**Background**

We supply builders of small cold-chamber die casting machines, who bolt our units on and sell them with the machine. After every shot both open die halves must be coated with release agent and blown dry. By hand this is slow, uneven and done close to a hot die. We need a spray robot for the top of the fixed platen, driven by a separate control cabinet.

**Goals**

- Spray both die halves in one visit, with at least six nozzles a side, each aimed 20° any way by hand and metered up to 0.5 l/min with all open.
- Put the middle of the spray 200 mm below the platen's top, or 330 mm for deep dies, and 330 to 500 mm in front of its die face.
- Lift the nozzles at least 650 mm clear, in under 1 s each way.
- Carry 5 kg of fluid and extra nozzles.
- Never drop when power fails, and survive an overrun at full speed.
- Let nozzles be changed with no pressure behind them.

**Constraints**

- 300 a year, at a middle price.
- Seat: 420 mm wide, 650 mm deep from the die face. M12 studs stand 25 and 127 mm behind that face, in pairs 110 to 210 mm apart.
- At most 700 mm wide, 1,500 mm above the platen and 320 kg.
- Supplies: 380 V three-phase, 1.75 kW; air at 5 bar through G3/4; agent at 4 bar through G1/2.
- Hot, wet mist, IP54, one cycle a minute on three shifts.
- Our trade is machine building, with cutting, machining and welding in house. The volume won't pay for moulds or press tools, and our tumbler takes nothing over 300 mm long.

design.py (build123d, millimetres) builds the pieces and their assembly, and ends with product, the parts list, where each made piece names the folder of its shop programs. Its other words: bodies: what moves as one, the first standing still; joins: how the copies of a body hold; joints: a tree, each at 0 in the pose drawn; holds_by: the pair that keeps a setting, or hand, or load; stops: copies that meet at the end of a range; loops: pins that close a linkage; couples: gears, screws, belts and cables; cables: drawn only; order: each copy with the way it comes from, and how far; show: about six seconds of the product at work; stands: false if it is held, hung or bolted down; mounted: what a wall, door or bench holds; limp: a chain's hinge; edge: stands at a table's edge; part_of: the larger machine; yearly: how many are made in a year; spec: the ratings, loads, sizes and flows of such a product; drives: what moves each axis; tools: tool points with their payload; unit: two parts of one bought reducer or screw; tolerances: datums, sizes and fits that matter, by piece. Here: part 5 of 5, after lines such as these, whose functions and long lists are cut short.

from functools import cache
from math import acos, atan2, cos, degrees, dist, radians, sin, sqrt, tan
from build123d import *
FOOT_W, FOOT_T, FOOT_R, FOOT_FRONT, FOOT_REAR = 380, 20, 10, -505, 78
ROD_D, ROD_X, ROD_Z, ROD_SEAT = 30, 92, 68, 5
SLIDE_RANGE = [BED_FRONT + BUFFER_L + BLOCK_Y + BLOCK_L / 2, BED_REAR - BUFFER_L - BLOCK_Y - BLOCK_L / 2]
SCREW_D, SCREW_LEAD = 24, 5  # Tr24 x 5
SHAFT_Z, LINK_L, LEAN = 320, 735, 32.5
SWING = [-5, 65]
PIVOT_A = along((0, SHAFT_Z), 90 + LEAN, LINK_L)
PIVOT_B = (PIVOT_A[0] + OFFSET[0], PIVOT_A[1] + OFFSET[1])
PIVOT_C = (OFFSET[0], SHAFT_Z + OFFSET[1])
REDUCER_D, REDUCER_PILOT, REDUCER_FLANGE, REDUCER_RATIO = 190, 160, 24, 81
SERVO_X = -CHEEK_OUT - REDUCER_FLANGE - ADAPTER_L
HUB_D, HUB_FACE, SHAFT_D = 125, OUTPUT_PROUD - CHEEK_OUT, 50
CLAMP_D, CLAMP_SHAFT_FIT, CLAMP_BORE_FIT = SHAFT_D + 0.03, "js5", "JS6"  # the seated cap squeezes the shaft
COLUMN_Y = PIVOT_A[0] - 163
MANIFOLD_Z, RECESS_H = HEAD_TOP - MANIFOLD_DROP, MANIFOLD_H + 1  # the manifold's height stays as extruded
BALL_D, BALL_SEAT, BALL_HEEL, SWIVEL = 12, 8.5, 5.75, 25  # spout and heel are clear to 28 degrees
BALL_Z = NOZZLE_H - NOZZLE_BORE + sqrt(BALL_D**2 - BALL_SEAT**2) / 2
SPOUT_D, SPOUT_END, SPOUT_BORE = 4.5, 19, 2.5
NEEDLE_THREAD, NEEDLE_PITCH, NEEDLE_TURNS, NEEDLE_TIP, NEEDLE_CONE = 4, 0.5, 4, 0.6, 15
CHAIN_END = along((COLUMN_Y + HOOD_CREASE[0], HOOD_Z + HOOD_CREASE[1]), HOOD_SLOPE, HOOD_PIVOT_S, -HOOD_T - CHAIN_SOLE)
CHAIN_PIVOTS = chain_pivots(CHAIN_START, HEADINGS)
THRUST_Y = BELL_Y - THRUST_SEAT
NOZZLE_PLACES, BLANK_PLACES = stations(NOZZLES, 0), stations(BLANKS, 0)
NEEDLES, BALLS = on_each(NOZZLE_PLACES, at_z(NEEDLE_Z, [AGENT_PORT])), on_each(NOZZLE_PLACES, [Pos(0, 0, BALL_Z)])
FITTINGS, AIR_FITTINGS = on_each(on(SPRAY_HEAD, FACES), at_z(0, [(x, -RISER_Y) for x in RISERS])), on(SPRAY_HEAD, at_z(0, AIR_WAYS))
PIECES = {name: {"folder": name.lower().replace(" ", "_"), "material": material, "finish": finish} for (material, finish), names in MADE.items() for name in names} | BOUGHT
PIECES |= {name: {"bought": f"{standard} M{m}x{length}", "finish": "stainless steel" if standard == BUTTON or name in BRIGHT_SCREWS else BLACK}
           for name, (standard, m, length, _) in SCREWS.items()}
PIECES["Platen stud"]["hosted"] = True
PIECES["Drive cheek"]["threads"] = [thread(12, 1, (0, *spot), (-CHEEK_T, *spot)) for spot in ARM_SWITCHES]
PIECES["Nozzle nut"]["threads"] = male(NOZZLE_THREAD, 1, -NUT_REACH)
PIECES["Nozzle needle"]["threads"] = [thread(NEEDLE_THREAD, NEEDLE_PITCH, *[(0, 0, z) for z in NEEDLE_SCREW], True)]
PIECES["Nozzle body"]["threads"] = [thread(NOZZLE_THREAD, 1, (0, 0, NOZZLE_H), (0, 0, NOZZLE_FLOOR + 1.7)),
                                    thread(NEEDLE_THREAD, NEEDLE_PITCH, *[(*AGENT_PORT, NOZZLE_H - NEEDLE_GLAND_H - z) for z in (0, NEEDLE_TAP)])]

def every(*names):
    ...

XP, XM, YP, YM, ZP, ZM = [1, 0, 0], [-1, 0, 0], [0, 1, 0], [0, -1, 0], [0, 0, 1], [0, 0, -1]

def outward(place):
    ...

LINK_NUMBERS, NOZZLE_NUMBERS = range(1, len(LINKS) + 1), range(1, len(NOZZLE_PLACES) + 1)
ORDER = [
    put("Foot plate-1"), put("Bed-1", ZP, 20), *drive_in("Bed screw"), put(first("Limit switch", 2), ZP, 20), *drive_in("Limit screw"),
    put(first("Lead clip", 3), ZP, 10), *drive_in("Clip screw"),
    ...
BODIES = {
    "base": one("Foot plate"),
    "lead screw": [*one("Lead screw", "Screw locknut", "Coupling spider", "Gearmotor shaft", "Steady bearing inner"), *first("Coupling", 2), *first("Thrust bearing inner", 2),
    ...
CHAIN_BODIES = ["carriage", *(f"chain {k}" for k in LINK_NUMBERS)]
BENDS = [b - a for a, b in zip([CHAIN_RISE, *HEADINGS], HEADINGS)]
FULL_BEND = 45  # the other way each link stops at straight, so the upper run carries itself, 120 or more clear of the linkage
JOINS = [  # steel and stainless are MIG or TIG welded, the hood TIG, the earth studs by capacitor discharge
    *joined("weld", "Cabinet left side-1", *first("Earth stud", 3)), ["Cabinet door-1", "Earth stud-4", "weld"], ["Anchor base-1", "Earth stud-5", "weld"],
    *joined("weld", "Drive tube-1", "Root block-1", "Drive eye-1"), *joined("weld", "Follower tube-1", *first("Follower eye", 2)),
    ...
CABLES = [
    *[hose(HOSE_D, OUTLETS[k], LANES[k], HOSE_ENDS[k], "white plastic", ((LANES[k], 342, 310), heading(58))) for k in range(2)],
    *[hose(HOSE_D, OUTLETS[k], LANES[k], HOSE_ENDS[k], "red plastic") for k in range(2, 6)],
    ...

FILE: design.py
def point(place, z):
    return [round(v, 3) for v in (place * Pos(0, 0, z)).position]


# As the arm goes down, the chain's knee rolls toward the anchor: these links bend so much further, two follow, and weight keeps the rest on their stops
CHAIN_ROLL, CHAIN_FOLLOWS = {3: 10, 5: 35, 6: 27, 8: -25, 9: -25, 10: -13, 27: -22, 28: -20}, (4, 7)

def stroke(arm, seconds, **slide):
    chain = {f"chain {k}": round(CHAIN_ROLL.get(k, 0) * arm / SWING[1], 1) for k in LINK_NUMBERS if k not in CHAIN_FOLLOWS}
    return {"move": {"arm": arm, **slide, **chain}, "seconds": seconds}


product = {
    "name": "Linkage servo sprayer for die casting machines",
    "yearly": 300,
    "pieces": PIECES,
    "bodies": BODIES,
    "joins": JOINS,
    "joints": [
        {"name": "slide", "type": "slide", "on": "base", "moves": "carriage", "at": [0, 0, ROD_Z], "axis": YP, "range": SLIDE_RANGE},
        {"name": "lead screw", "type": "hinge", "on": "base", "moves": "lead screw", "at": [0, THRUST_Y, ROD_Z], "axis": YP},
        {"name": "arm", "type": "hinge", "on": "carriage", "moves": "drive link", "at": [0, 0, SHAFT_Z], "axis": XP, "range": SWING},
        {"name": "servo rotor", "type": "hinge", "on": "carriage", "moves": "servo rotor", "at": [SERVO_X, 0, SHAFT_Z], "axis": XP},
        {"name": "follower", "type": "hinge", "on": "carriage", "moves": "follower", "at": [0, *PIVOT_C], "axis": XP, "range": SWING},
        {"name": "column", "type": "hinge", "on": "drive link", "moves": "column", "at": [0, *PIVOT_A], "axis": XP, "range": [-SWING[1], -SWING[0]]},
        # The stops that end each link's range lie inside the chain's side plates and are left undrawn
        *[{"name": f"chain {k}", "type": "hinge", "on": CHAIN_BODIES[k - 1], "moves": CHAIN_BODIES[k], "at": [0, *CHAIN_PIVOTS[k - 1]], "axis": XP,
           "range": [round(limit - BENDS[k - 1], 2) for limit in (0, FULL_BEND)], "limp": True} for k in LINK_NUMBERS],
        # Set by hand for each die
        *[{"name": f"aim {k}", "type": "ball", "on": "column", "moves": f"ball {k}", "at": point(ball, 0), "axis": outward(ball), "range": [-SWIVEL, SWIVEL],
           "holds_by": [f"Nozzle nut-{k}", f"Nozzle ball-{k}"]} for k, ball in zip(NOZZLE_NUMBERS, BALLS)],
        *[{"name": f"dose {k}", "type": "screw", "on": "column", "moves": f"needle {k}", "at": point(needle, 0), "axis": outward(needle), "pitch": NEEDLE_PITCH,
           "range": [-360 * NEEDLE_TURNS, 0], "holds_by": [f"Needle seal-{k}", f"Nozzle body-{k}"]} for k, needle in zip(NOZZLE_NUMBERS, NEEDLES)],
    ],
    "loops": [{"between": ["follower", "column"], "at": [0, *PIVOT_B], "axis": XP}, {"between": [CHAIN_BODIES[-1], "column"], "at": [0, *CHAIN_END], "axis": XP}],
    # The arm's range is the controller's; the counterweight meets its bumpers half a degree beyond each end
    "stops": [{"joint": "slide", "at": SLIDE_RANGE[0], "between": ["Bushing block-1", "Buffer-1"]}, {"joint": "slide", "at": SLIDE_RANGE[1], "between": ["Bushing block-2", "Buffer-4"]},
              *[{"joint": f"dose {k}", "at": end, "between": [f"Nozzle needle-{k}", f"{stop}-{k}"]}
                for k in NOZZLE_NUMBERS for end, stop in ((-360 * NEEDLE_TURNS, "Nozzle body"), (0, "Needle keeper"))]],
    "couples": [{"follows": "lead screw", "drive": "slide", "ratio": -360 / SCREW_LEAD, "between": ["Lead screw-1", "Lead nut-1"], "unit": True},
                {"follows": "servo rotor", "drive": "arm", "ratio": REDUCER_RATIO, "between": ["Input gear-1", "Reducer output-1"], "unit": True}],
    "drives": [  # slide: 6.1 N m at 280 rpm, screw 35% efficient; arm: held to the reducer's ratings, the servo gives 464 and 1390 N m
        {"joint": "slide", "by": ["Gearmotor-1", "Gearmotor shaft-1"], "rated": 2500, "peak": 4500, "speed": 23},
        {"joint": "arm", "by": ["Servo motor-1", "Servo shaft-1"], "rated": 412, "peak": 1029, "speed": 148, "brake": True}],
    "tools": [{"on": "Head block-1", "at": [0, COLUMN_Y, MANIFOLD_Z], "payload_kg": 5}],
    "tolerances": {"Main shaft": {"features": [{"at": [0, CLAMP_D / 2, 0], "size": CLAMP_SHAFT_FIT}]},
                   **{half: {"features": [{"at": [0, 0, 0], "d": SHAFT_D, "size": CLAMP_BORE_FIT}]} for half in ("Root block", "Counterweight")}},
    "cables": CABLES,
    "order": ORDER,
    "show": [stroke(18, 2.4, slide=-35), stroke(62, 0.8), stroke(48, 0.5), stroke(62, 0.5), stroke(18, 0.8), stroke(0, 2.4, slide=0)],
    "stands": False, "mounted": ["Foot plate-1", *every("Platen stud")], "part_of": "die casting machine", "edge": [0, -1, -FOOT_FRONT],
    "spec": {"grams": 283000,
             "volts": 380, "watts": 1750, "ip": 54, "mates": [["Air regulator-1", "G3/4"], ["Agent regulator-1", "G1/2"]],
             "loads": [{"in": "Manifold-1", "bar": 5}, {"in": "Head block-1", "bar": 5}],
             "flows": [{"of": fluid, "bar": bar, "in": point(fitting, 0), "out": point(NOZZLE_PLACES[0], BALL_Z + SPOUT_END - 2)}
                       for fluid, bar, fitting in (("air", 5, AIR_FITTINGS[0]), ("water", 4, FITTINGS[2]))]},
}
